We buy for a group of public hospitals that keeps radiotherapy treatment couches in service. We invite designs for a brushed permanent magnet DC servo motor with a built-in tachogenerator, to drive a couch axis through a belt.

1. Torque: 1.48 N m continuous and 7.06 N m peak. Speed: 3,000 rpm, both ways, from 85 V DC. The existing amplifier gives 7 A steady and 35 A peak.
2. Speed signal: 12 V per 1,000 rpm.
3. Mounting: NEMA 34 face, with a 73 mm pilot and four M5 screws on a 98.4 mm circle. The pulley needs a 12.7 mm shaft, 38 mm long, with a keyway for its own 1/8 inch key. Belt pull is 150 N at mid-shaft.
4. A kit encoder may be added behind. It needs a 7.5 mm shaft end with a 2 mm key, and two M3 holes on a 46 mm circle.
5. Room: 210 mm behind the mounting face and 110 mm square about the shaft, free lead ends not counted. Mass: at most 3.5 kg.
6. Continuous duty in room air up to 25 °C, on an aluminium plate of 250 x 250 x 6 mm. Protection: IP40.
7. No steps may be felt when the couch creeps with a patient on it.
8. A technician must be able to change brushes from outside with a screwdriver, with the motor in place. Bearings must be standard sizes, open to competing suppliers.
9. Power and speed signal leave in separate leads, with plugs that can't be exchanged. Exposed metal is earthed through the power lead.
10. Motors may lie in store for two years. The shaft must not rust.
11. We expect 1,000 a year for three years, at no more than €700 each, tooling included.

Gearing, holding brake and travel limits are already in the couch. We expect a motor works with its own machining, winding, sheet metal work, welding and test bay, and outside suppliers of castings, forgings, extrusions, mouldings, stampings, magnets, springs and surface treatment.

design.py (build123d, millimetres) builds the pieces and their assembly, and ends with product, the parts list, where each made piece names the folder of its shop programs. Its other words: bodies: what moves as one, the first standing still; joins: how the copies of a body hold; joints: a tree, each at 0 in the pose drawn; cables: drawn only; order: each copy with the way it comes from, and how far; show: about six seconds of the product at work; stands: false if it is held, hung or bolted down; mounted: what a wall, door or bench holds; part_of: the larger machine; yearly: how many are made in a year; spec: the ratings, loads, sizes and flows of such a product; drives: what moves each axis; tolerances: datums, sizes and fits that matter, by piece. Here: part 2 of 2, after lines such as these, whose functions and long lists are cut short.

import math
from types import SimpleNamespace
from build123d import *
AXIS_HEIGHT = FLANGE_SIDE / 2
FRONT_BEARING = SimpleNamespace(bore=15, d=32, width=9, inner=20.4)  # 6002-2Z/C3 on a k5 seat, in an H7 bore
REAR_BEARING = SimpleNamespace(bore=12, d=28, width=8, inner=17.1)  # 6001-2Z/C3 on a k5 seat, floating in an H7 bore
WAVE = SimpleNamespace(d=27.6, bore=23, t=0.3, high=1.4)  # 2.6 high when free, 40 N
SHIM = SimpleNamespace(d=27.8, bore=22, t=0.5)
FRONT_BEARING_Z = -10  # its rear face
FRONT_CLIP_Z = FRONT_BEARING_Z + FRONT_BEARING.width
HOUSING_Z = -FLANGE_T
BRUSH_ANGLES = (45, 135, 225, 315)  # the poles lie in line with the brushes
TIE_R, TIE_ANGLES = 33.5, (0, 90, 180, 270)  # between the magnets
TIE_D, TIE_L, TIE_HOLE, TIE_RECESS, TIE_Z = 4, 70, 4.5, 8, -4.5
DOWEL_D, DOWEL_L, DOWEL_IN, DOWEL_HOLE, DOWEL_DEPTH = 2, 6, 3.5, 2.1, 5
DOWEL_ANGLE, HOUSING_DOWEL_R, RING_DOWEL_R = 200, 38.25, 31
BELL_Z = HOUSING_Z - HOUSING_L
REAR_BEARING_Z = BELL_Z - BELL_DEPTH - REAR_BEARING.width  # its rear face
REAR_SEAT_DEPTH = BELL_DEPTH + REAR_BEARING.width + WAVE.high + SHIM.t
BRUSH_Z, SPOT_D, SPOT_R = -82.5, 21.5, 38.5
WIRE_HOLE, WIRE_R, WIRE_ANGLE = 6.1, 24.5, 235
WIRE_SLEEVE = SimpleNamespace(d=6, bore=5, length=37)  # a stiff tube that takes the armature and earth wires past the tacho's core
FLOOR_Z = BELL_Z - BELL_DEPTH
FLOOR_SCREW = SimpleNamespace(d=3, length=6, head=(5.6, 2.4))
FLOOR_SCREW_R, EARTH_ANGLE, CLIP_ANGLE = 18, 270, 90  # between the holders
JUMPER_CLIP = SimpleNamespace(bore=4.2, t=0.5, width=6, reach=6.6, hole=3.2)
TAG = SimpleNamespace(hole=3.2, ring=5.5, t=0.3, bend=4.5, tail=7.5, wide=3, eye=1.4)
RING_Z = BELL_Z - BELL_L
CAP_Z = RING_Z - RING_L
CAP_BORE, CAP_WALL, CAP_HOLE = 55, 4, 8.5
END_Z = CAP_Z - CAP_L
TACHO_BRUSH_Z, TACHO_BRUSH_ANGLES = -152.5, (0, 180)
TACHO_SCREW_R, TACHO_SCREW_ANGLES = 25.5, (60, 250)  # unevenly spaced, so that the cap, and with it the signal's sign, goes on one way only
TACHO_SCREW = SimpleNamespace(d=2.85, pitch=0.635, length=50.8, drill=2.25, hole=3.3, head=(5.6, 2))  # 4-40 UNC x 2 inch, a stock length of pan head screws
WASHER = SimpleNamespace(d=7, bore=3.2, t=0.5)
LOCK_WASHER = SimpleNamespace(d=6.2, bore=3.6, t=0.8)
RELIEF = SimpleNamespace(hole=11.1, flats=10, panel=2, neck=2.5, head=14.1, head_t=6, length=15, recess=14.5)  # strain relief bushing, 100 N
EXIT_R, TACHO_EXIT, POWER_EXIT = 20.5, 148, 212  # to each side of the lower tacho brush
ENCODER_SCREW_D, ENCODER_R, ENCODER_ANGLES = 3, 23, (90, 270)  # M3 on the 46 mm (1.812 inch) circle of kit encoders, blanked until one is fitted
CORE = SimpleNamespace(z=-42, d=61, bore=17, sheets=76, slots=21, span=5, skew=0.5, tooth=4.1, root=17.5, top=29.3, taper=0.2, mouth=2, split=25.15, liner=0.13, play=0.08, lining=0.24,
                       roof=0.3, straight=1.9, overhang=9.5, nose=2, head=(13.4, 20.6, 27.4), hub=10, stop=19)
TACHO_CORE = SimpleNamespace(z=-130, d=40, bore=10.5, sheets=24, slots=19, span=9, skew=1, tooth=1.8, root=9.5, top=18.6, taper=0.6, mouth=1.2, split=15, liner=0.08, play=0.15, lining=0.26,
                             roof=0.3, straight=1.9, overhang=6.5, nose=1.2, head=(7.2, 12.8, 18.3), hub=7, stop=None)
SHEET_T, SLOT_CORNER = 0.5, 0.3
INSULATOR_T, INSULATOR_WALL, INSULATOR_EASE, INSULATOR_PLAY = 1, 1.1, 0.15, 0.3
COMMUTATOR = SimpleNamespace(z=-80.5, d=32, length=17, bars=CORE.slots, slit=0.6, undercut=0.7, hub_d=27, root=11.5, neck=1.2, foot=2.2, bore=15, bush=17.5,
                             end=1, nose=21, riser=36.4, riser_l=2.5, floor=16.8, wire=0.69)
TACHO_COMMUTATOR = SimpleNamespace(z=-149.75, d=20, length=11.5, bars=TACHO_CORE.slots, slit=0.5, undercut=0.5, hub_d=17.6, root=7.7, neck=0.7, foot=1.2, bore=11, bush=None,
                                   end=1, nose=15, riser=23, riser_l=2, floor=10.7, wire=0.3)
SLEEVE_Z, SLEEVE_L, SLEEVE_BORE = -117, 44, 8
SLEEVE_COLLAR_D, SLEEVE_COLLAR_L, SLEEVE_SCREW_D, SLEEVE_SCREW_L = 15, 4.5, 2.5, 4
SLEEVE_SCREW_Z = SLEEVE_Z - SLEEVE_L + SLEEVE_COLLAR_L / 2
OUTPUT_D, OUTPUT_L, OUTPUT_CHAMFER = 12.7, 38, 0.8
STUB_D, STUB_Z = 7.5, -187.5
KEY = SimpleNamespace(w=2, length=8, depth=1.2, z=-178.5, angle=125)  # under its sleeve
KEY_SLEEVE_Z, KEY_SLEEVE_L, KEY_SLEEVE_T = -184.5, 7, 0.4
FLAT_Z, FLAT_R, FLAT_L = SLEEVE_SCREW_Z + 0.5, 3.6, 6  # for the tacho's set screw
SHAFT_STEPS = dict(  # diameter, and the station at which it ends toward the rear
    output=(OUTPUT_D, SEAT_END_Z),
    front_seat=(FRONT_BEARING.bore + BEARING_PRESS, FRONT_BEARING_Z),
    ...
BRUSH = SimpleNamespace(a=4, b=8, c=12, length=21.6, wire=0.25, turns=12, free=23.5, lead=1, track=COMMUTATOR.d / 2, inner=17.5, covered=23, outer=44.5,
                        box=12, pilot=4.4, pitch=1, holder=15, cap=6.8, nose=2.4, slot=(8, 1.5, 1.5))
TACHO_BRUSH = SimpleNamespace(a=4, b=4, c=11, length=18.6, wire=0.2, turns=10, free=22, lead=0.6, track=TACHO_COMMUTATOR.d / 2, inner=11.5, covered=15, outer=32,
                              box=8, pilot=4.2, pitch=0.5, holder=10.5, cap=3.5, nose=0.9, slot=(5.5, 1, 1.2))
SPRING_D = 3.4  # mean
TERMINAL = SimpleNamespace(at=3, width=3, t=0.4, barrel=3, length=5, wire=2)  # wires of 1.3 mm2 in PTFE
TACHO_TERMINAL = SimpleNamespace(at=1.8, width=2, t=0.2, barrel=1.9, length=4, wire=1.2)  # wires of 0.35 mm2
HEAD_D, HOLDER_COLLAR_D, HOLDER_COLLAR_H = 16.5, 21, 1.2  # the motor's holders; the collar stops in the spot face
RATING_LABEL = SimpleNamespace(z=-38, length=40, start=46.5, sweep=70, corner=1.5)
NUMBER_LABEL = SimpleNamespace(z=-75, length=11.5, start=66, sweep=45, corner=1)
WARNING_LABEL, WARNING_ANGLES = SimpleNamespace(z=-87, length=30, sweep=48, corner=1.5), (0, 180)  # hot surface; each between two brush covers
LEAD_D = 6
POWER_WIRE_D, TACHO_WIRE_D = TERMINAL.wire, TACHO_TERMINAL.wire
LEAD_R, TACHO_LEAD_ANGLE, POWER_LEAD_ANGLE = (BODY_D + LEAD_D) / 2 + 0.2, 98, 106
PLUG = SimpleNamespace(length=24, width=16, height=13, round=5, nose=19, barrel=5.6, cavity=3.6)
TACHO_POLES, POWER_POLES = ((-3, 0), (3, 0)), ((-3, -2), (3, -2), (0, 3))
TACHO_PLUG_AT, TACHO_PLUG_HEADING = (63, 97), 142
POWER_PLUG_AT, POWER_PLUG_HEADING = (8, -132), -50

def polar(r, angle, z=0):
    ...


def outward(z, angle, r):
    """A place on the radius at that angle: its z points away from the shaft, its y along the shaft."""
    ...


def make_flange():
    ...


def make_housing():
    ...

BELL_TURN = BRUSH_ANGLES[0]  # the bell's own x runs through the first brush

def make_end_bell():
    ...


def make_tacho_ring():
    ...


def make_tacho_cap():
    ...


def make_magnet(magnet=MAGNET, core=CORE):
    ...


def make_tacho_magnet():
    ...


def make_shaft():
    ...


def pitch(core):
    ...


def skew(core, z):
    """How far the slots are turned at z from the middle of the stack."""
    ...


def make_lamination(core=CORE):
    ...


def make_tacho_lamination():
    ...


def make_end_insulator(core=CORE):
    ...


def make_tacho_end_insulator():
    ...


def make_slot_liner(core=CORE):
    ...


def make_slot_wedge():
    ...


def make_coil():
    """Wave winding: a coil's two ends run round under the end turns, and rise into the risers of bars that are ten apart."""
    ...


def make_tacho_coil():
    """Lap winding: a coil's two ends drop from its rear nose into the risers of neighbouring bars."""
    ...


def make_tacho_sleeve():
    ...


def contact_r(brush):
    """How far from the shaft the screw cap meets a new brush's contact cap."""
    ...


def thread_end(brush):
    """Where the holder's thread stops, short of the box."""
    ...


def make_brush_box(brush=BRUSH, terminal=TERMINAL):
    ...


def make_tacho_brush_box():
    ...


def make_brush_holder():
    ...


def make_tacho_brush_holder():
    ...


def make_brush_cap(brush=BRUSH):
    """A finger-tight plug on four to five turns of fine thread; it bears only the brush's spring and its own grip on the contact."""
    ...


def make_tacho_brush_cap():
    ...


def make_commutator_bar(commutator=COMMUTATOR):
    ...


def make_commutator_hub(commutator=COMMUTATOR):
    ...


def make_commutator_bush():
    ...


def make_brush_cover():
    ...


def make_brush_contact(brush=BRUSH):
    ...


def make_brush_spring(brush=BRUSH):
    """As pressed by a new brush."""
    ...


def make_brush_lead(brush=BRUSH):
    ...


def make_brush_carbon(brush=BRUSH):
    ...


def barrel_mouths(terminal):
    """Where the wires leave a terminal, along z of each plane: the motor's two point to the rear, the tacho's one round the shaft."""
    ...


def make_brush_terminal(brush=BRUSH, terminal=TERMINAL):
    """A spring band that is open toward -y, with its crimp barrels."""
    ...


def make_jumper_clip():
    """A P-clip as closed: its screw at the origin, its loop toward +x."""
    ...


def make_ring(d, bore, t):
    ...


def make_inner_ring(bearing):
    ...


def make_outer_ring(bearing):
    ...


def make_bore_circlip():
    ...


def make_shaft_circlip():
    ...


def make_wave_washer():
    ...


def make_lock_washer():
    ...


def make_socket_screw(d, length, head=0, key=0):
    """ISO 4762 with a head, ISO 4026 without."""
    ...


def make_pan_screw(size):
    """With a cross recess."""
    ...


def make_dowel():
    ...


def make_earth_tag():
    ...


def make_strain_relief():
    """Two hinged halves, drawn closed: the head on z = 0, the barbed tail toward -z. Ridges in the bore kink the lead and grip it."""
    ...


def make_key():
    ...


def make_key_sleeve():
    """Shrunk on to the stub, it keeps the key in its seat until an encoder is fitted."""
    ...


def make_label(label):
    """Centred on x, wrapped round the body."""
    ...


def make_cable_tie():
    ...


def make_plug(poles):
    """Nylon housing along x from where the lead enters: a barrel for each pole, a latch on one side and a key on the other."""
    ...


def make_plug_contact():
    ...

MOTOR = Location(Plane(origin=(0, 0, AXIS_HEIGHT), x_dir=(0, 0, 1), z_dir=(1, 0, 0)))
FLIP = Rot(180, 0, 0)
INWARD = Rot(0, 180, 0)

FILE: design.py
def on_axis(z, angle=0, r=0):
    return MOTOR * Pos(polar(r, angle, z)) * Rot(0, 0, angle)


def on_radius(z, angle, r):
    return MOTOR * outward(z, angle, r)


def round_shaft(z, count, start=0):
    return [on_axis(z, start + 360 * k / count) for k in range(count)]


def stack(core):
    """The laminations from front to rear, each turned a little further."""
    levels = [(core.sheets / 2 - k - 0.5) * SHEET_T for k in range(core.sheets)]
    return [on_axis(core.z + z - SHEET_T / 2, skew(core, z)) for z in levels]


def stack_ends(core):
    half = core.sheets * SHEET_T / 2
    return [on_axis(core.z + half, skew(core, half + INSULATOR_T / 2)), on_axis(core.z - half, -skew(core, half + INSULATOR_T / 2)) * FLIP]


def brush_places(r, turn=Location()):
    return [on_radius(BRUSH_Z, a, r) * turn for a in BRUSH_ANGLES]


def tacho_brush_places(r, turn=Location()):
    return [on_radius(TACHO_BRUSH_Z, a, r) * turn for a in TACHO_BRUSH_ANGLES]


TACHO_PLUG = Location((*TACHO_PLUG_AT, PLUG.height / 2), (0, 0, TACHO_PLUG_HEADING))
POWER_PLUG = Location((*POWER_PLUG_AT, PLUG.height / 2), (0, 0, POWER_PLUG_HEADING))
EARTH = on_axis(FLOOR_Z, EARTH_ANGLE, FLOOR_SCREW_R) * Rot(0, 0, -90)
CLIP = on_axis(FLOOR_Z, CLIP_ANGLE, FLOOR_SCREW_R)
TERMINALS = brush_places(BRUSH.inner + TERMINAL.at)
TACHO_TERMINALS = [on_radius(TACHO_BRUSH_Z, a, TACHO_BRUSH.inner + TACHO_TERMINAL.at) * turn for a, turn in zip(TACHO_BRUSH_ANGLES, (Location(), INWARD))]
RELIEF_Z = END_Z + CAP_WALL - RELIEF.panel

if __name__ == "__main__":
    def copies(piece, places):
        return [place * piece for place in places]

    brushes, tacho_brushes = brush_places(contact_r(BRUSH), INWARD), tacho_brush_places(contact_r(TACHO_BRUSH), INWARD)
    assembly = Compound(children=[
        on_axis(0) * make_flange(),  # Flange-1
        on_axis(HOUSING_Z) * make_housing(),  # Magnet housing-1
        *copies(make_magnet(), [on_axis(CORE.z, a) for a in BRUSH_ANGLES]),  # Magnet
        on_axis(BELL_Z, BELL_TURN) * make_end_bell(),  # End bell-1
        *copies(make_socket_screw(TIE_D, TIE_L, head=7, key=3), [on_axis(TIE_Z, a, TIE_R) for a in TIE_ANGLES]),  # Tie screw
        *copies(make_dowel(), [on_axis(BELL_Z - DOWEL_IN, DOWEL_ANGLE, HOUSING_DOWEL_R), on_axis(RING_Z + DOWEL_IN - DOWEL_L, DOWEL_ANGLE, RING_DOWEL_R)]),  # Dowel
        on_axis(FRONT_BEARING_Z) * make_outer_ring(FRONT_BEARING),  # Front bearing outer ring-1
        on_axis(FRONT_BEARING_Z) * make_inner_ring(FRONT_BEARING),  # Front bearing inner ring-1
        on_axis(FRONT_CLIP_Z) * make_bore_circlip(),  # Bore circlip-1
        on_axis(FRONT_CLIP_Z, 180) * make_shaft_circlip(),  # Shaft circlip-1
        on_axis(REAR_BEARING_Z) * make_outer_ring(REAR_BEARING),  # Rear bearing outer ring-1
        on_axis(REAR_BEARING_Z) * make_inner_ring(REAR_BEARING),  # Rear bearing inner ring-1
        on_axis(REAR_BEARING_Z - WAVE.high) * make_wave_washer(),  # Wave washer-1
        on_axis(BELL_Z - REAR_SEAT_DEPTH) * make_ring(SHIM.d, SHIM.bore, SHIM.t),  # Shim-1
        on_axis(0) * make_shaft(),  # Shaft-1
        *copies(make_lamination(), stack(CORE)),  # Lamination
        *copies(make_end_insulator(), stack_ends(CORE)),  # End insulator
        *copies(make_slot_liner(), round_shaft(CORE.z, CORE.slots)),  # Slot liner
        *copies(make_coil(), round_shaft(CORE.z, CORE.slots, pitch(CORE) / 2)),  # Coil
        *copies(make_slot_wedge(), round_shaft(CORE.z, CORE.slots)),  # Slot wedge
        on_axis(COMMUTATOR.z) * make_commutator_bush(),  # Commutator bush-1
        on_axis(COMMUTATOR.z, pitch(CORE) / 2) * make_commutator_hub(),  # Commutator hub-1
        *copies(make_commutator_bar(), round_shaft(COMMUTATOR.z, COMMUTATOR.bars, pitch(CORE) / 2)),  # Commutator bar
        *copies(make_brush_box(), brush_places(BRUSH.inner)),  # Brush box
        *copies(make_brush_holder(), brush_places(BRUSH.inner)),  # Brush holder
        *copies(make_brush_terminal(), TERMINALS),  # Brush terminal
        *copies(make_brush_carbon(), brushes),  # Brush carbon
        *copies(make_brush_spring(), brushes),  # Brush spring
        *copies(make_brush_lead(), brushes),  # Brush lead
        *copies(make_brush_contact(), brushes),  # Brush contact
        *copies(make_brush_cap(), brush_places(contact_r(BRUSH))),  # Brush cap
        *copies(make_brush_cover(), brush_places(SPOT_R + HOLDER_COLLAR_H)),  # Brush cover
        on_axis(RING_Z) * make_tacho_ring(),  # Tacho ring-1
        *copies(make_tacho_magnet(), [on_axis(TACHO_CORE.z, a) for a in TACHO_BRUSH_ANGLES]),  # Tacho magnet
        on_axis(CAP_Z) * make_tacho_cap(),  # Tacho cap-1
        *copies(make_ring(WASHER.d, WASHER.bore, WASHER.t), [on_axis(END_Z, a, TACHO_SCREW_R) * FLIP for a in TACHO_SCREW_ANGLES]),  # Washer
        *copies(make_lock_washer(), [on_axis(END_Z - WASHER.t, a, TACHO_SCREW_R) * FLIP for a in TACHO_SCREW_ANGLES] + [EARTH * Pos(0, 0, TAG.t)]),  # Lock washer
        *copies(make_pan_screw(TACHO_SCREW), [on_axis(END_Z - WASHER.t - LOCK_WASHER.t, a, TACHO_SCREW_R) * FLIP for a in TACHO_SCREW_ANGLES]),  # Tacho screw
        on_axis(SLEEVE_Z, KEY.angle) * make_tacho_sleeve(),  # Tacho sleeve-1
        *copies(make_socket_screw(SLEEVE_SCREW_D, SLEEVE_SCREW_L, key=1.3), [on_radius(SLEEVE_SCREW_Z, KEY.angle + a, r + SLEEVE_SCREW_L) for a, r in ((0, FLAT_R), (90, SHAFT_STEPS["tacho_seat"][0] / 2))]),  # Sleeve set screw
        *copies(make_tacho_lamination(), stack(TACHO_CORE)),  # Tacho lamination
        *copies(make_tacho_end_insulator(), stack_ends(TACHO_CORE)),  # Tacho end insulator
        *copies(make_slot_liner(TACHO_CORE), round_shaft(TACHO_CORE.z, TACHO_CORE.slots)),  # Tacho slot liner
        *copies(make_tacho_coil(), round_shaft(TACHO_CORE.z, TACHO_CORE.slots, pitch(TACHO_CORE) / 2)),  # Tacho coil
        on_axis(TACHO_COMMUTATOR.z) * make_commutator_hub(TACHO_COMMUTATOR),  # Tacho commutator hub-1
        *copies(make_commutator_bar(TACHO_COMMUTATOR), round_shaft(TACHO_COMMUTATOR.z, TACHO_COMMUTATOR.bars)),  # Tacho commutator bar
        *copies(make_tacho_brush_box(), tacho_brush_places(TACHO_BRUSH.inner)),  # Tacho brush box
        *copies(make_tacho_brush_holder(), tacho_brush_places(TACHO_BRUSH.inner)),  # Tacho brush holder
        *copies(make_brush_terminal(TACHO_BRUSH, TACHO_TERMINAL), TACHO_TERMINALS),  # Tacho brush terminal
        *copies(make_brush_carbon(TACHO_BRUSH), tacho_brushes),  # Tacho brush carbon
        *copies(make_brush_spring(TACHO_BRUSH), tacho_brushes),  # Tacho brush spring
        *copies(make_brush_lead(TACHO_BRUSH), tacho_brushes),  # Tacho brush lead
        *copies(make_brush_contact(TACHO_BRUSH), tacho_brushes),  # Tacho brush contact
        *copies(make_tacho_brush_cap(), tacho_brush_places(contact_r(TACHO_BRUSH), Rot(0, 0, -40))),  # Tacho brush cap
        EARTH * make_earth_tag(),  # Earth tag-1
        EARTH * Pos(0, 0, TAG.t + LOCK_WASHER.t) * make_pan_screw(FLOOR_SCREW),  # Earth screw-1
        CLIP * make_jumper_clip(),  # Jumper clip-1
        CLIP * Pos(0, 0, 2 * JUMPER_CLIP.t) * make_pan_screw(FLOOR_SCREW),  # Clip screw-1
        on_axis(FLOOR_Z - WIRE_SLEEVE.length, WIRE_ANGLE, WIRE_R) * make_ring(WIRE_SLEEVE.d, WIRE_SLEEVE.bore, WIRE_SLEEVE.length),  # Wire sleeve-1
        *copies(make_strain_relief(), [on_axis(RELIEF_Z, a, EXIT_R) * Rot(0, 0, 90) * FLIP for a in (TACHO_EXIT, POWER_EXIT)]),  # Strain relief
        *copies(make_socket_screw(ENCODER_SCREW_D, CAP_WALL, key=1.5), [on_axis(END_Z, a, ENCODER_R) * FLIP for a in ENCODER_ANGLES]),  # Blanking screw
        on_radius(KEY.z, KEY.angle, STUB_D / 2 - KEY.depth) * Rot(0, 0, 90) * make_key(),  # Stub key-1
        on_axis(KEY_SLEEVE_Z, KEY.angle) * make_key_sleeve(),  # Key sleeve-1
        on_axis(RATING_LABEL.z, RATING_LABEL.start + RATING_LABEL.sweep / 2) * make_label(RATING_LABEL),  # Rating label-1
        on_axis(NUMBER_LABEL.z, NUMBER_LABEL.start + NUMBER_LABEL.sweep / 2) * make_label(NUMBER_LABEL),  # Number label-1
        *copies(make_label(WARNING_LABEL), [on_axis(WARNING_LABEL.z, a) for a in WARNING_ANGLES]),  # Warning label
        on_axis(BELL_Z) * make_cable_tie(),  # Cable tie-1
        TACHO_PLUG * make_plug(TACHO_POLES),  # Tacho plug-1
        *copies(make_plug_contact(), [TACHO_PLUG * Pos(0, *pole) for pole in TACHO_POLES]),  # Tacho plug contact
        POWER_PLUG * make_plug(POWER_POLES),  # Power plug-1
        *copies(make_plug_contact(), [POWER_PLUG * Pos(0, *pole) for pole in POWER_POLES]),  # Power plug contact
    ])


def named(piece, count):
    return [f"{piece}-{k + 1}" for k in range(count)]


def spot(z, angle, r):
    return tuple(on_axis(z, angle, r).position)


def cable(d, finish, points, start=None, end=None):
    """A cable on the stator through these points; it leaves and arrives along start and end."""
    at = [Vector(p) for p in points]
    legs = [(b - a) / (b - a).length ** 2 for a, b in zip(at, at[1:])]  # the shorter leg steers more
    ways = [way.normalized() for way in (Vector(start or legs[0]), *(a + b for a, b in zip(legs, legs[1:])), Vector(end or legs[-1]))]
    return {"d": d, "finish": finish, "through": [["stator", [round(v, 2) for v in p], [round(v, 3) for v in way]] for p, way in zip(at, ways)]}


FORWARD, REARWARD = (1, 0, 0), (-1, 0, 0)
GRIP_Z, EXIT_Z = RELIEF_Z + RELIEF.length - RELIEF.head_t, RELIEF_Z - RELIEF.head_t  # the two ends of a strain relief
CLIP_Z, CLIP_R = FLOOR_Z + JUMPER_CLIP.t + JUMPER_CLIP.bore / 2, FLOOR_SCREW_R + JUMPER_CLIP.reach
WIRE_APART = 1.2  # of each of three wires from the middle of their bundle


def crimp(place, terminal, side=0):
    """Where a wire sits in a terminal's barrel, and where it leaves it; side 1 is toward rising angles."""
    mouth = place * Location(barrel_mouths(terminal)[side])
    return [tuple((mouth * Pos(0, 0, z)).position) for z in (-terminal.length / 2, 0)]


def bundled(z, angle, r, seat, apart=WIRE_APART):
    """One of three wires that lie together; seat is its angle round their middle, from straight outward."""
    return tuple((on_axis(z, angle, r) * Pos(polar(apart, seat))).position)


def power_wire(start, seat, finish):
    """From the brush chamber through the bell's wall and the tube between the tacho magnets, into the power lead."""
    tube = [bundled(z, WIRE_ANGLE, WIRE_R, seat) for z in (FLOOR_Z, FLOOR_Z - 2, FLOOR_Z - WIRE_SLEEVE.length + 2, FLOOR_Z - WIRE_SLEEVE.length)]
    across = bundled((FLOOR_Z - WIRE_SLEEVE.length + GRIP_Z) / 2, (WIRE_ANGLE + POWER_EXIT) / 2, (WIRE_R + EXIT_R) / 2, seat, 1.5 * WIRE_APART)
    return cable(POWER_WIRE_D, finish, [*start, *tube, across, *[bundled(z, POWER_EXIT, EXIT_R, seat) for z in (GRIP_Z, GRIP_Z - 1)]])


def jumper(start, end, way, r, finish):
    """Half round the bell's floor, through the clip, from one brush terminal to the opposite one; way lists its angles there."""
    return cable(POWER_WIRE_D, finish, [*crimp(TERMINALS[start[0]], TERMINAL, start[1]), *[spot(CLIP_Z, a, r) for a in way], *crimp(TERMINALS[end[0]], TERMINAL, end[1])[::-1]])


def tacho_wire(place, over, side, finish):
    """From a brush terminal round the commutator, well behind the end turns, into the tacho lead."""
    ends = [tuple((on_axis(z, TACHO_EXIT, EXIT_R) * Pos(0, side * TACHO_WIRE_D * 0.6, 0)).position) for z in (GRIP_Z, GRIP_Z - 1)]
    return cable(TACHO_WIRE_D, finish, [*crimp(place, TACHO_TERMINAL), *[spot(*at) for at in over], *ends])


def plug_end(place):
    return [tuple((place * Pos(x, 0, 0)).position) for x in (0, PLUG.length / 2)]


tacho_lead = [*[spot(z, TACHO_EXIT, EXIT_R) for z in (GRIP_Z, EXIT_Z + 1, EXIT_Z)], spot(END_Z - 9.5, 137, 25), spot(END_Z - 8.5, 114, 31), spot(END_Z - 0.5, 104, 35),
              spot(-156, 101, 37.5), spot(-140, 100, 39.5), spot(RING_Z, 100, 42.8), spot(-95, 102, LEAD_R + 0.3), spot(BELL_Z, TACHO_LEAD_ANGLE, LEAD_R),
              (-40, -47, 27), (-22, -48, 20), (-4, -47, 15), (16, -40, 13), (34, -25, 13), (56, -2, 14), (71, 21, 14), (80, 42, 13), (81, 61, 11), (75, 82, 8), *plug_end(TACHO_PLUG)]
power_lead = [*[spot(z, POWER_EXIT, EXIT_R) for z in (GRIP_Z, EXIT_Z + 1, EXIT_Z)], spot(END_Z - 10, 197, 20.5), spot(END_Z - 9, 176, 24), spot(END_Z + 1.5, 139, 36),
              spot(-156, 115, 36.8), spot(-140, 112, 39.5), spot(RING_Z, 111, 43.5), spot(-90, 111, 45), spot(BELL_Z, POWER_LEAD_ANGLE, LEAD_R),
              (-55, -44.5, 25.5), (-47, -53, 15), (-39, -65, 7), (-30, -82, 3.2), (-19, -98, 3.2), (-5, -116, 4.5), *plug_end(POWER_PLUG)]
earth_wire = [tuple((EARTH * Pos(TAG.bend, 0, TAG.tail - TAG.wide / 2)).position), spot(FLOOR_Z + 5, 245, 20.8)]

POLES, BARS, TACHO_BARS = len(BRUSH_ANGLES), COMMUTATOR.bars, TACHO_COMMUTATOR.bars
laminations, tacho_laminations = named("Lamination", CORE.sheets), named("Tacho lamination", TACHO_CORE.sheets)
bars, tacho_bars = named("Commutator bar", BARS), named("Tacho commutator bar", TACHO_BARS)
coils, tacho_coils = named("Coil", BARS), named("Tacho coil", TACHO_BARS)
liners, tacho_liners, wedges = named("Slot liner", CORE.slots), named("Tacho slot liner", TACHO_CORE.slots), named("Slot wedge", CORE.slots)
MOTOR_BRUSH_UNIT, TACHO_BRUSH_UNIT = (f"{grade} brush {b.a} x {b.b} x {b.c}, with slack shunt, contact disc and spring {b.wire} x {SPRING_D} x {b.turns} turns, {b.free} free"
                                      for grade, b in (("electrographite", BRUSH), ("silver-graphite", TACHO_BRUSH)))
COMMUTATOR_UNIT = "moulded commutator 32 x 15 x 19, 21 copper bars with slotted risers, undercut mica, steel bush"
TACHO_COMMUTATOR_UNIT = "moulded commutator 20 x 11 x 13.5, 19 bars with a silver alloy track 0.5 thick and slotted risers, undercut mica"
TACHO_PLUG_UNIT, POWER_PLUG_UNIT = "keyed nylon plug, 2 poles, crimp contacts, 250 V 5 A", "keyed nylon plug, 3 poles, crimp contacts, 250 V 15 A, 35 A peak"


def made(folder, material, finish, **more):
    return {"folder": folder, "material": material, "finish": finish, **more}


def bought(name, material, finish, grams, **more):
    return {"bought": name, "material": material, "finish": finish, "grams": grams, **more}


def holder_thread(brush):
    return [{"male": False, "d": brush.box, "pitch": brush.pitch, "from": [0, 0, brush.outer - brush.inner], "to": [0, 0, thread_end(brush)]}]


def cap_thread(brush):
    return [{"male": True, "d": brush.box, "pitch": brush.pitch, "from": [0, 0, brush.cap], "to": [0, 0, brush.nose]}]


def put(names, way=None, travel=0, **more):
    step = {"put": [names] if isinstance(names, str) else names, **more}
    return {**step, "from": list(way), "travel": travel} if way else step


def away(angle):
    """The direction away from the shaft at that angle."""
    return (0, -math.sin(math.radians(angle)), math.cos(math.radians(angle)))


def along_slots(names, core=CORE):
    length = core.sheets * SHEET_T
    return put(names, FORWARD, 1.6 * length, lead=length * core.slots / core.skew, at=[0, 0, AXIS_HEIGHT])


def holder(prefix, k, angle):
    """A holder is moulded over its box; the mould's core pin enters the brush way, and so sets it square."""
    return {"group": f"{prefix} holder {k}", "steps": [put(f"{prefix} box-{k}"), put(f"{prefix} holder-{k}", away(angle), 30)]}


def brush_units(prefix, angles):
    return [step for k, angle in enumerate(angles, 1) for step in (
        put([f"{prefix} {part}-{k}" for part in ("carbon", "spring", "lead", "contact")], away(angle), 40), put(f"{prefix} cap-{k}", away(angle), 15))]


product = {
    "name": "Permanent magnet DC servo motor with tachogenerator",
    "yearly": 1000,
    "part_of": "patient couch of a linear accelerator",
    "stands": False,
    "mounted": ["Flange-1"],
    "pieces": {
        "Flange": made("flange", "aluminium 6061-T6", "aluminium"),
        "Magnet housing": made("magnet_housing", "mild steel S235", "black paint"),
        "End bell": made("end_bell", "aluminium 6061-T6", "aluminium"),
        "Tacho ring": made("tacho_ring", "mild steel S235", "black paint"),
        "Tacho cap": made("tacho_cap", "aluminium 6061-T6", "aluminium"),
        "Shaft": made("shaft", "stainless steel 420", "stainless steel"),
        "Lamination": made("lamination", "electrical steel M400-50A", "steel"),
        "End insulator": made("end_insulator", "PPS-GF40", "#5a4630 plastic"),
        "Brush box": made("brush_box", "brass C360", "brass"),
        "Brush holder": made("brush_holder", "bakelite", "black plastic", threads=holder_thread(BRUSH)),
        "Brush cap": made("brush_cap", "phenolic laminate", "black plastic", threads=cap_thread(BRUSH)),
        "Tacho sleeve": made("tacho_sleeve", "brass C360", "brass"),
        "Tacho lamination": made("tacho_lamination", "electrical steel M400-50A", "steel"),
        "Tacho end insulator": made("tacho_end_insulator", "PPS-GF40", "#5a4630 plastic"),
        "Tacho brush box": made("tacho_brush_box", "brass C360", "brass"),
        "Tacho brush holder": made("tacho_brush_holder", "bakelite", "black plastic", threads=holder_thread(TACHO_BRUSH)),
        "Tacho brush cap": made("tacho_brush_cap", "phenolic laminate", "black plastic", threads=cap_thread(TACHO_BRUSH)),
        # the magnets are bonded unmagnetised; each ring of them is then magnetised in a fixture, north and south in turn, the motor's with north at brush 1
        "Magnet": bought("samarium cobalt arc magnet, Br 0.85 T, magnetised in place, R36 x R33 x 29 x 42, 5 thick", "samarium cobalt", "dark grey", 51),
        "Tacho magnet": bought("alnico 5 arc magnet, magnetised in place, R29 x R20.5 x 33 x 14", "alnico", "dark grey", 33),
        # a coil's turns take 9.5 mm2 (the tacho's 2.3): about 70% of its section in the slots and, square to the wire, in the end turns
        "Coil": bought("enamelled copper wire 0.69 mm, class H, 22 turns", "copper", "copper", 12),
        "Tacho coil": bought("enamelled copper wire 0.125 mm, class H, 140 turns", "copper", "copper", 1.7),
        "Commutator bar": bought(COMMUTATOR_UNIT, "copper", "copper", 2),
        "Commutator hub": bought(COMMUTATOR_UNIT, "bakelite", "#3a2418 plastic", 8),
        "Commutator bush": bought(COMMUTATOR_UNIT, "steel", "bright steel", 9.5),
        "Tacho commutator bar": bought(TACHO_COMMUTATOR_UNIT, "copper", "silver", 0.5),
        "Tacho commutator hub": bought(TACHO_COMMUTATOR_UNIT, "bakelite", "#3a2418 plastic", 2.3),
        "Slot liner": bought("aramid slot paper 0.13 mm", "aramid paper", "#e6dcb4 plastic", 0.12, flexible=True),
        "Tacho slot liner": bought("aramid slot paper 0.08 mm", "aramid paper", "#e6dcb4 plastic", 0.02, flexible=True),
        "Slot wedge": bought("aramid slot wedge strip 0.25 mm", "aramid paper", "#e6dcb4 plastic", 0.05, flexible=True),
        "Front bearing outer ring": {"bought": "BEARING 6002"},
        "Front bearing inner ring": {"bought": "BEARING 6002"},
        "Rear bearing outer ring": {"bought": "BEARING 6001"},
        "Rear bearing inner ring": {"bought": "BEARING 6001"},
        "Bore circlip": bought("bore circlip DIN 472 32 x 1.2, groove 33.7 x 1.3", "spring steel", "blackened spring steel", 2.3),
        "Shaft circlip": bought("shaft circlip DIN 471 15 x 1, groove 14.3 x 1.1", "spring steel", "blackened spring steel", 0.7),
        "Wave washer": bought("wave spring washer for bearing 6001, 27.6 x 23 x 0.3, 40 N", "spring steel", "bright steel", 0.43, flexible=True),
        "Shim": bought("bearing shim ring 22 x 27.8 x 0.5, steel", "steel", "bright steel", 0.9),
        "Tie screw": {"bought": f"ISO4762 M{TIE_D}x{TIE_L}"},
        "Dowel": {"bought": f"ISO2338 {DOWEL_D}x{DOWEL_L}"},
        "Blanking screw": {"bought": f"ISO4026 M{ENCODER_SCREW_D}x{CAP_WALL}"},
        "Sleeve set screw": {"bought": f"ISO4026 M{SLEEVE_SCREW_D}x{SLEEVE_SCREW_L}"},
        "Tacho screw": bought("pan head machine screw 4-40 UNC x 2 inch, cross recess, ASME B18.6.3", "zinc steel", "yellow zinc steel", 2.5,
                              threads=[{"male": True, "d": TACHO_SCREW.d, "pitch": TACHO_SCREW.pitch, "from": [0, 0, 0], "to": [0, 0, -TACHO_SCREW.length]}]),
        "Earth screw": {"bought": f"ISO7045 M{FLOOR_SCREW.d}x{FLOOR_SCREW.length}"},
        "Clip screw": {"bought": f"ISO7045 M{FLOOR_SCREW.d}x{FLOOR_SCREW.length}"},
        "Jumper clip": bought("steel P-clip 4 mm, 6 wide, M3, nylon coated", "steel", "black paint", 0.5),
        "Washer": {"bought": "ISO7089 M3"},
        "Lock washer": bought("spring lock washer M3, DIN 127 B, 3.1 x 6.2 x 0.8", "zinc steel", "zinc steel", 0.11),
        "Earth tag": bought("solder tag M3, tail bent up 90 deg", "brass, tinned", "tinned", 0.1),
        "Brush carbon": bought(MOTOR_BRUSH_UNIT, "carbon graphite", "black", 0.63),
        "Brush spring": bought(MOTOR_BRUSH_UNIT, "spring steel", "steel", 0.05, flexible=True),
        "Brush lead": bought(MOTOR_BRUSH_UNIT, "copper rope", "copper", 0.1, flexible=True),
        "Brush contact": bought(MOTOR_BRUSH_UNIT, "brass", "brass", 0.5),
        "Tacho brush carbon": bought(TACHO_BRUSH_UNIT, "silver graphite", "black", 0.6),
        "Tacho brush spring": bought(TACHO_BRUSH_UNIT, "spring steel", "steel", 0.03, flexible=True),
        "Tacho brush lead": bought(TACHO_BRUSH_UNIT, "copper rope", "copper", 0.04, flexible=True),
        "Tacho brush contact": bought(TACHO_BRUSH_UNIT, "brass", "brass", 0.26),
        "Brush terminal": bought("spring terminal for a 12 mm cartridge brush box, two crimp barrels, 35 A peak", "phosphor bronze", "tinned", 0.8, flexible=True),
        "Tacho brush terminal": bought("spring terminal for an 8 mm cartridge brush box, one crimp barrel", "phosphor bronze", "tinned", 0.15, flexible=True),
        "Brush cover": bought("dip-moulded soft vinyl cap, 16 inside x 7 deep", "soft vinyl", "black plastic", 0.8, flexible=True),
        "Wire sleeve": bought("epoxy-glass tube 6 x 5, class F, 37 long", "epoxy glass", "#d8c060 plastic", 0.6),
        "Strain relief": bought("strain relief bushing, hole 11.1 x 10, round cord 6", "pa6", "black plastic", 1.17),
        "Stub key": bought("parallel key DIN6885 A 2 x 2 x 8, steel C45", "steel C45", "bright steel", 0.24),
        "Key sleeve": bought("heat-shrink sleeve 9.5 mm, 7 long", "polyolefin", "#4a4838 plastic", 0.1, flexible=True),
        "Rating label": bought("self-adhesive polyester label 40 x 50", "PET", "#c9cbd2 plastic", 0.3, flexible=True),
        "Number label": bought("self-adhesive polyester label 11.5 x 32", "PET", "#b4b5b8 plastic", 0.05, flexible=True),
        "Warning label": bought("self-adhesive polyester label 30 x 34, hot-surface sign and 'Let motor cool before changing brushes'", "PET", "#f0c020 plastic", 0.15, flexible=True),
        "Cable tie": bought("cable tie 3.6 x 300, nylon, 180 N", "pa66", "natural white nylon", 1.38, flexible=True),
        "Tacho plug": bought(TACHO_PLUG_UNIT, "pa66", "natural white nylon", 4),
        "Tacho plug contact": bought(TACHO_PLUG_UNIT, "brass, tinned", "tinned", 0.6),
        "Power plug": bought(POWER_PLUG_UNIT, "pa66", "natural white nylon", 4),
        "Power plug contact": bought(POWER_PLUG_UNIT, "brass, tinned", "tinned", 0.6),
    },
    "tolerances": {"Shaft": {"features": [{"at": [SHAFT_STEPS[seat][0] / 2, 0, z + bearing.width / 2], "size": "h5", "ra": 0.4}
                                          for seat, bearing, z in (("front_seat", FRONT_BEARING, FRONT_BEARING_Z), ("rear_seat", REAR_BEARING, REAR_BEARING_Z))]}},
    "bodies": {
        "stator": ["Flange-1"],
        "rotor": ["Shaft-1", "Front bearing inner ring-1", "Rear bearing inner ring-1", "Shaft circlip-1", *laminations, *named("End insulator", 2), *liners, *coils, *wedges,
                  "Commutator bush-1", "Commutator hub-1", *bars, "Tacho sleeve-1", *named("Sleeve set screw", 2), *tacho_laminations, *named("Tacho end insulator", 2), *tacho_liners, *tacho_coils,
                  "Tacho commutator hub-1", *tacho_bars, "Stub key-1", "Key sleeve-1"],
    },
    "joints": [{"name": "shaft", "type": "hinge", "on": "stator", "moves": "rotor", "at": [0, 0, AXIS_HEIGHT], "axis": [1, 0, 0]}],

    # Motor: 0.79 mWb a pole through 924 conductors of a four-pole wave winding: 0.232 N m an ampere, 24.3 V per 1000 rpm, 0.88 ohm cold.
    #   A coil is shorted for 10.4 degrees to each side of neutral, and the poles begin at 17; at 3000 rpm it makes 0.7 V as its bar leaves the brush.
    #   Half a slot of skew is two periods of the cogging.
    # Tacho: its magnets are set to 0.135 mWb; through 5320 conductors of a two-pole lap winding that gives 12 V per 1000 rpm.
    "drives": [{"joint": "shaft", "by": ["Magnet-1", "Lamination-36"], "rated": 1.48, "peak": 7.06, "speed": 18000, "brake": False}],
    "joins": [
        *[[magnet, "Magnet housing-1", "glue"] for magnet in named("Magnet", POLES)],
        *[[magnet, "Tacho ring-1", "glue"] for magnet in named("Tacho magnet", 2)],
        *[[dowel, "End bell-1", "press"] for dowel in named("Dowel", 2)],
        ["Front bearing inner ring-1", "Shaft-1", "press"], ["Rear bearing inner ring-1", "Shaft-1", "press"],
        ["Bore circlip-1", "Flange-1", "snap"], ["Shaft circlip-1", "Shaft-1", "snap"],
        # self-bonding varnish makes one pack of each stack
        *[[a, b, "glue"] for sheets in (laminations, tacho_laminations) for a, b in zip(sheets, sheets[1:])],
        *[[sheet, "Shaft-1", "press"] for sheet in laminations], ["Commutator bush-1", "Shaft-1", "press"],
        *[[sheet, "Tacho sleeve-1", "glue"] for sheet in tacho_laminations], ["Tacho commutator hub-1", "Tacho sleeve-1", "glue"],
        ["End insulator-1", laminations[0], "glue"], ["End insulator-2", laminations[-1], "glue"],
        ["Tacho end insulator-1", tacho_laminations[0], "glue"], ["Tacho end insulator-2", tacho_laminations[-1], "glue"],
        *[[liner, laminations[0], "glue"] for liner in liners],
        *[[coil, liners[(k + 3) % BARS], "glue"] for k, coil in enumerate(coils)],
        *[[liner, tacho_laminations[0], "glue"] for liner in tacho_liners],
        *[[coil, tacho_liners[(k + 5) % TACHO_BARS], "glue"] for k, coil in enumerate(tacho_coils)],
        *[[wedge, coils[(k + 2) % BARS], "glue"] for k, wedge in enumerate(wedges)],
        # the coil ends are staked into the risers' slots, and sealed with high-melting solder
        *[[coil, bars[(k + way * CORE.span) % BARS], "solder"] for k, coil in enumerate(coils) for way in (-1, 1)],
        *[[coil, tacho_bars[(k + step) % TACHO_BARS], "solder"] for k, coil in enumerate(tacho_coils) for step in (0, 1)],
        *[[f"Brush holder-{k}", f"Brush box-{k}", "overmould"] for k in range(1, POLES + 1)],
        *[[f"Brush cover-{k}", f"Brush holder-{k}", "press"] for k in range(1, POLES + 1)],
        *[[f"Tacho brush holder-{k}", f"Tacho brush box-{k}", "overmould"] for k in (1, 2)],
        # epoxy all round; key and foot take the caps' torque
        *[[name, "End bell-1", "glue"] for name in named("Brush holder", POLES)],
        *[[name, "Tacho cap-1", "glue"] for name in named("Tacho brush holder", 2)],
        *[[f"Brush terminal-{k}", f"Brush box-{k}", "snap"] for k in range(1, POLES + 1)],
        *[[f"Tacho brush terminal-{k}", f"Tacho brush box-{k}", "snap"] for k in (1, 2)],
        *[[relief, "Tacho cap-1", "snap"] for relief in named("Strain relief", 2)],
        ["Key sleeve-1", "Shaft-1", "press"],  # shrunk on by heat
        # thread locker
        *[[screw, "End bell-1", "glue"] for screw in [*named("Tie screw", POLES), "Clip screw-1"]],
        *[[screw, "Tacho cap-1", "glue"] for screw in named("Blanking screw", 2)],
        *[[screw, "Tacho sleeve-1", "glue"] for screw in named("Sleeve set screw", 2)],
        ["Wire sleeve-1", "End bell-1", "glue"], ["Rating label-1", "Magnet housing-1", "glue"], ["Number label-1", "End bell-1", "glue"], *[[label, "End bell-1", "glue"] for label in named("Warning label", 2)], ["Cable tie-1", "Magnet housing-1", "tie"],
    ],
    # Armature rail: from the couch's servo amplifier, 85 V DC, 6.4 A steady, 32 A peak; its fuse and current limit guard the winding, and the machine's stop circuit cuts it there.
    #   Power plug 1 -> red wire -> brush terminal 3 -> jumper -> terminal 1; power plug 2 -> black wire -> terminal 4 -> jumper -> terminal 2; all 1.3 mm2.
    # Earth: power plug 3 -> green wire of 1.3 mm2 -> tag on the end bell's floor; the bare joint faces carry it on to flange, housing, ring and cap.
    # Tacho: makes its own 12 V per 1000 rpm; its two brush terminals -> a screened pair of 0.35 mm2 -> tacho plug -> the amplifier's speed input.
    "cables": [
        cable(LEAD_D, "black rubber", tacho_lead),
        cable(LEAD_D, "black rubber", power_lead),
        power_wire(crimp(TERMINALS[2], TERMINAL, 1), -60, "red plastic"),
        power_wire([*crimp(TERMINALS[3], TERMINAL, 0), spot(FLOOR_Z + 9.5, 278, 24), spot(FLOOR_Z + 8, 256, 25)], 60, "black plastic"),
        power_wire(earth_wire, 180, "green plastic"),
        jumper((2, 0), (0, 1), (170, 140, 110, 97, 90, 83), CLIP_R - POWER_WIRE_D / 2, "red plastic"),
        jumper((3, 1), (1, 0), (10, 40, 70, 83, 90, 97), CLIP_R + POWER_WIRE_D / 2, "black plastic"),
        tacho_wire(TACHO_TERMINALS[0], ((-152, 55, 17.5), (-151.5, 90, 20), (-151, 132, 23)), -1, "white plastic"),
        tacho_wire(TACHO_TERMINALS[1], ((-151, 131, 17.5), (-147.5, 128, 20.5), (-146, 139, 22.5), (-149.5, 149, 21.5)), 1, "blue plastic"),
    ],
    "order": [
        put("Flange-1"),
        put(["Front bearing outer ring-1", "Front bearing inner ring-1"], FORWARD, 20),
        put("Bore circlip-1", FORWARD, 10),
        # the sheets are stacked on an arbor whose slanted blade sets the skew, and bonded; the pack is pressed on in one stroke, against the shaft's shoulder
        {"group": "armature", "steps": [
            put("Shaft-1"),
            {"group": "stack", "steps": [put(laminations[0]), *[put(sheet, REARWARD, 5) for sheet in laminations[1:]]]},
            put("@stack", REARWARD, 170),
            put("End insulator-1", FORWARD, 70), put("End insulator-2", REARWARD, 130),
            put(["Commutator bush-1", "Commutator hub-1", *bars], REARWARD, 120),
            along_slots(liners),
            *[put(coil, in_place="wound") for coil in coils],
            along_slots(wedges),
            # once set in resin, each armature has its track skimmed on its own centres, and is balanced with putty on its end turns
            # the shaft's output end then stands on the anvil, and a tube presses the rear bearing home by its inner ring
            put(["Rear bearing outer ring-1", "Rear bearing inner ring-1"], REARWARD, 90)]},
        put("@armature", REARWARD, 60),
        put("Shaft circlip-1", FORWARD, 45),
        {"group": "field", "steps": [
            put("End bell-1"), put("Dowel-1", FORWARD, 12), put("Dowel-2", REARWARD, 15), put("Wire sleeve-1", REARWARD, 30),
            put("Earth tag-1", FORWARD, 50), put("Lock washer-3", FORWARD, 50), put("Earth screw-1", FORWARD, 55),
            *[step for k, angle in enumerate(BRUSH_ANGLES, 1) for step in (holder("Brush", k, angle), put(f"@Brush holder {k}", away(angle), 35))],
            put(named("Brush terminal", POLES), FORWARD, 35), put("Jumper clip-1", FORWARD, 50), put("Clip screw-1", FORWARD, 55),
            put("Shim-1", FORWARD, 60), put("Wave washer-1", FORWARD, 60),
            put("Magnet housing-1", FORWARD, 15), put(named("Magnet", POLES), FORWARD, 60)]},
        put("@field", REARWARD, 180),
        put(named("Tie screw", POLES), FORWARD, 80),
        *brush_units("Brush", BRUSH_ANGLES),
        *[put(cover, away(angle), 15) for cover, angle in zip(named("Brush cover", POLES), BRUSH_ANGLES)],
        {"group": "tacho armature", "steps": [
            put("Tacho sleeve-1"),
            put(["Tacho commutator hub-1", *tacho_bars], FORWARD, 45),
            put("Tacho end insulator-2", FORWARD, 30),
            {"group": "tacho stack", "steps": [put(tacho_laminations[0]), *[put(sheet, REARWARD, 5) for sheet in tacho_laminations[1:]]]},
            put("@tacho stack", FORWARD, 25),
            put("Tacho end insulator-1", FORWARD, 15),
            along_slots(tacho_liners, TACHO_CORE),
            *[put(coil, in_place="wound") for coil in tacho_coils]]},
        put("@tacho armature", REARWARD, 75),
        put("Sleeve set screw-1", away(KEY.angle), 10), put("Sleeve set screw-2", away(KEY.angle + 90), 10),
        put("Tacho ring-1", REARWARD, 75), put(named("Tacho magnet", 2), REARWARD, 70),
        {"group": "cap", "steps": [
            put("Tacho cap-1"),
            *[step for k, angle in enumerate(TACHO_BRUSH_ANGLES, 1) for step in (
                holder("Tacho brush", k, angle), put(f"@Tacho brush holder {k}", path=[[-6 * v for v in away(angle)], [25 * v for v in FORWARD]]))],
            put(named("Tacho brush terminal", 2), FORWARD, 20), put(named("Blanking screw", 2), REARWARD, 10)]},
        put("@cap", REARWARD, 50),
        put(named("Washer", 2), REARWARD, 10), put(named("Lock washer", 2), REARWARD, 10), put(named("Tacho screw", 2), REARWARD, 60),
        put(named("Strain relief", 2), REARWARD, 15),  # closed round the leads once their slack is drawn out
        *brush_units("Tacho brush", TACHO_BRUSH_ANGLES),
        put("Stub key-1", away(KEY.angle), 10), put("Key sleeve-1", REARWARD, 15),
        *[put(name, away(label.start + label.sweep / 2), 15) for name, label in (("Rating label-1", RATING_LABEL), ("Number label-1", NUMBER_LABEL))],
        *[put(name, away(angle), 15) for name, angle in zip(named("Warning label", 2), WARNING_ANGLES)],
        put("Cable tie-1", in_place="tied"),
        put(["Tacho plug-1", *named("Tacho plug contact", len(TACHO_POLES))], (0, 0, 1), 20),
        put(["Power plug-1", *named("Power plug contact", len(POWER_POLES))], (0, 0, 1), 20),
    ],
    "show": [
        {"move": {"shaft": 90}, "seconds": 0.8}, {"move": {"shaft": 180}, "seconds": 0.8},
        {"move": {"shaft": 1080}, "seconds": 2.2, "steady": True}, {"move": {"shaft": 0}, "seconds": 2.2},
    ],
    "spec": {
        "grams": 3000,
        "volts": 85, "watts": 465, "ip": 40,
        "mates": [["Flange-1", "NEMA 34"]],
        "loads": [{"joint": "shaft", "newton_metres": 7.06}, {"on": "Shaft-1", "newtons": 150, "way": [0, 0, -1], "at": [OUTPUT_L / 2, 0, AXIS_HEIGHT]}],
    },
}
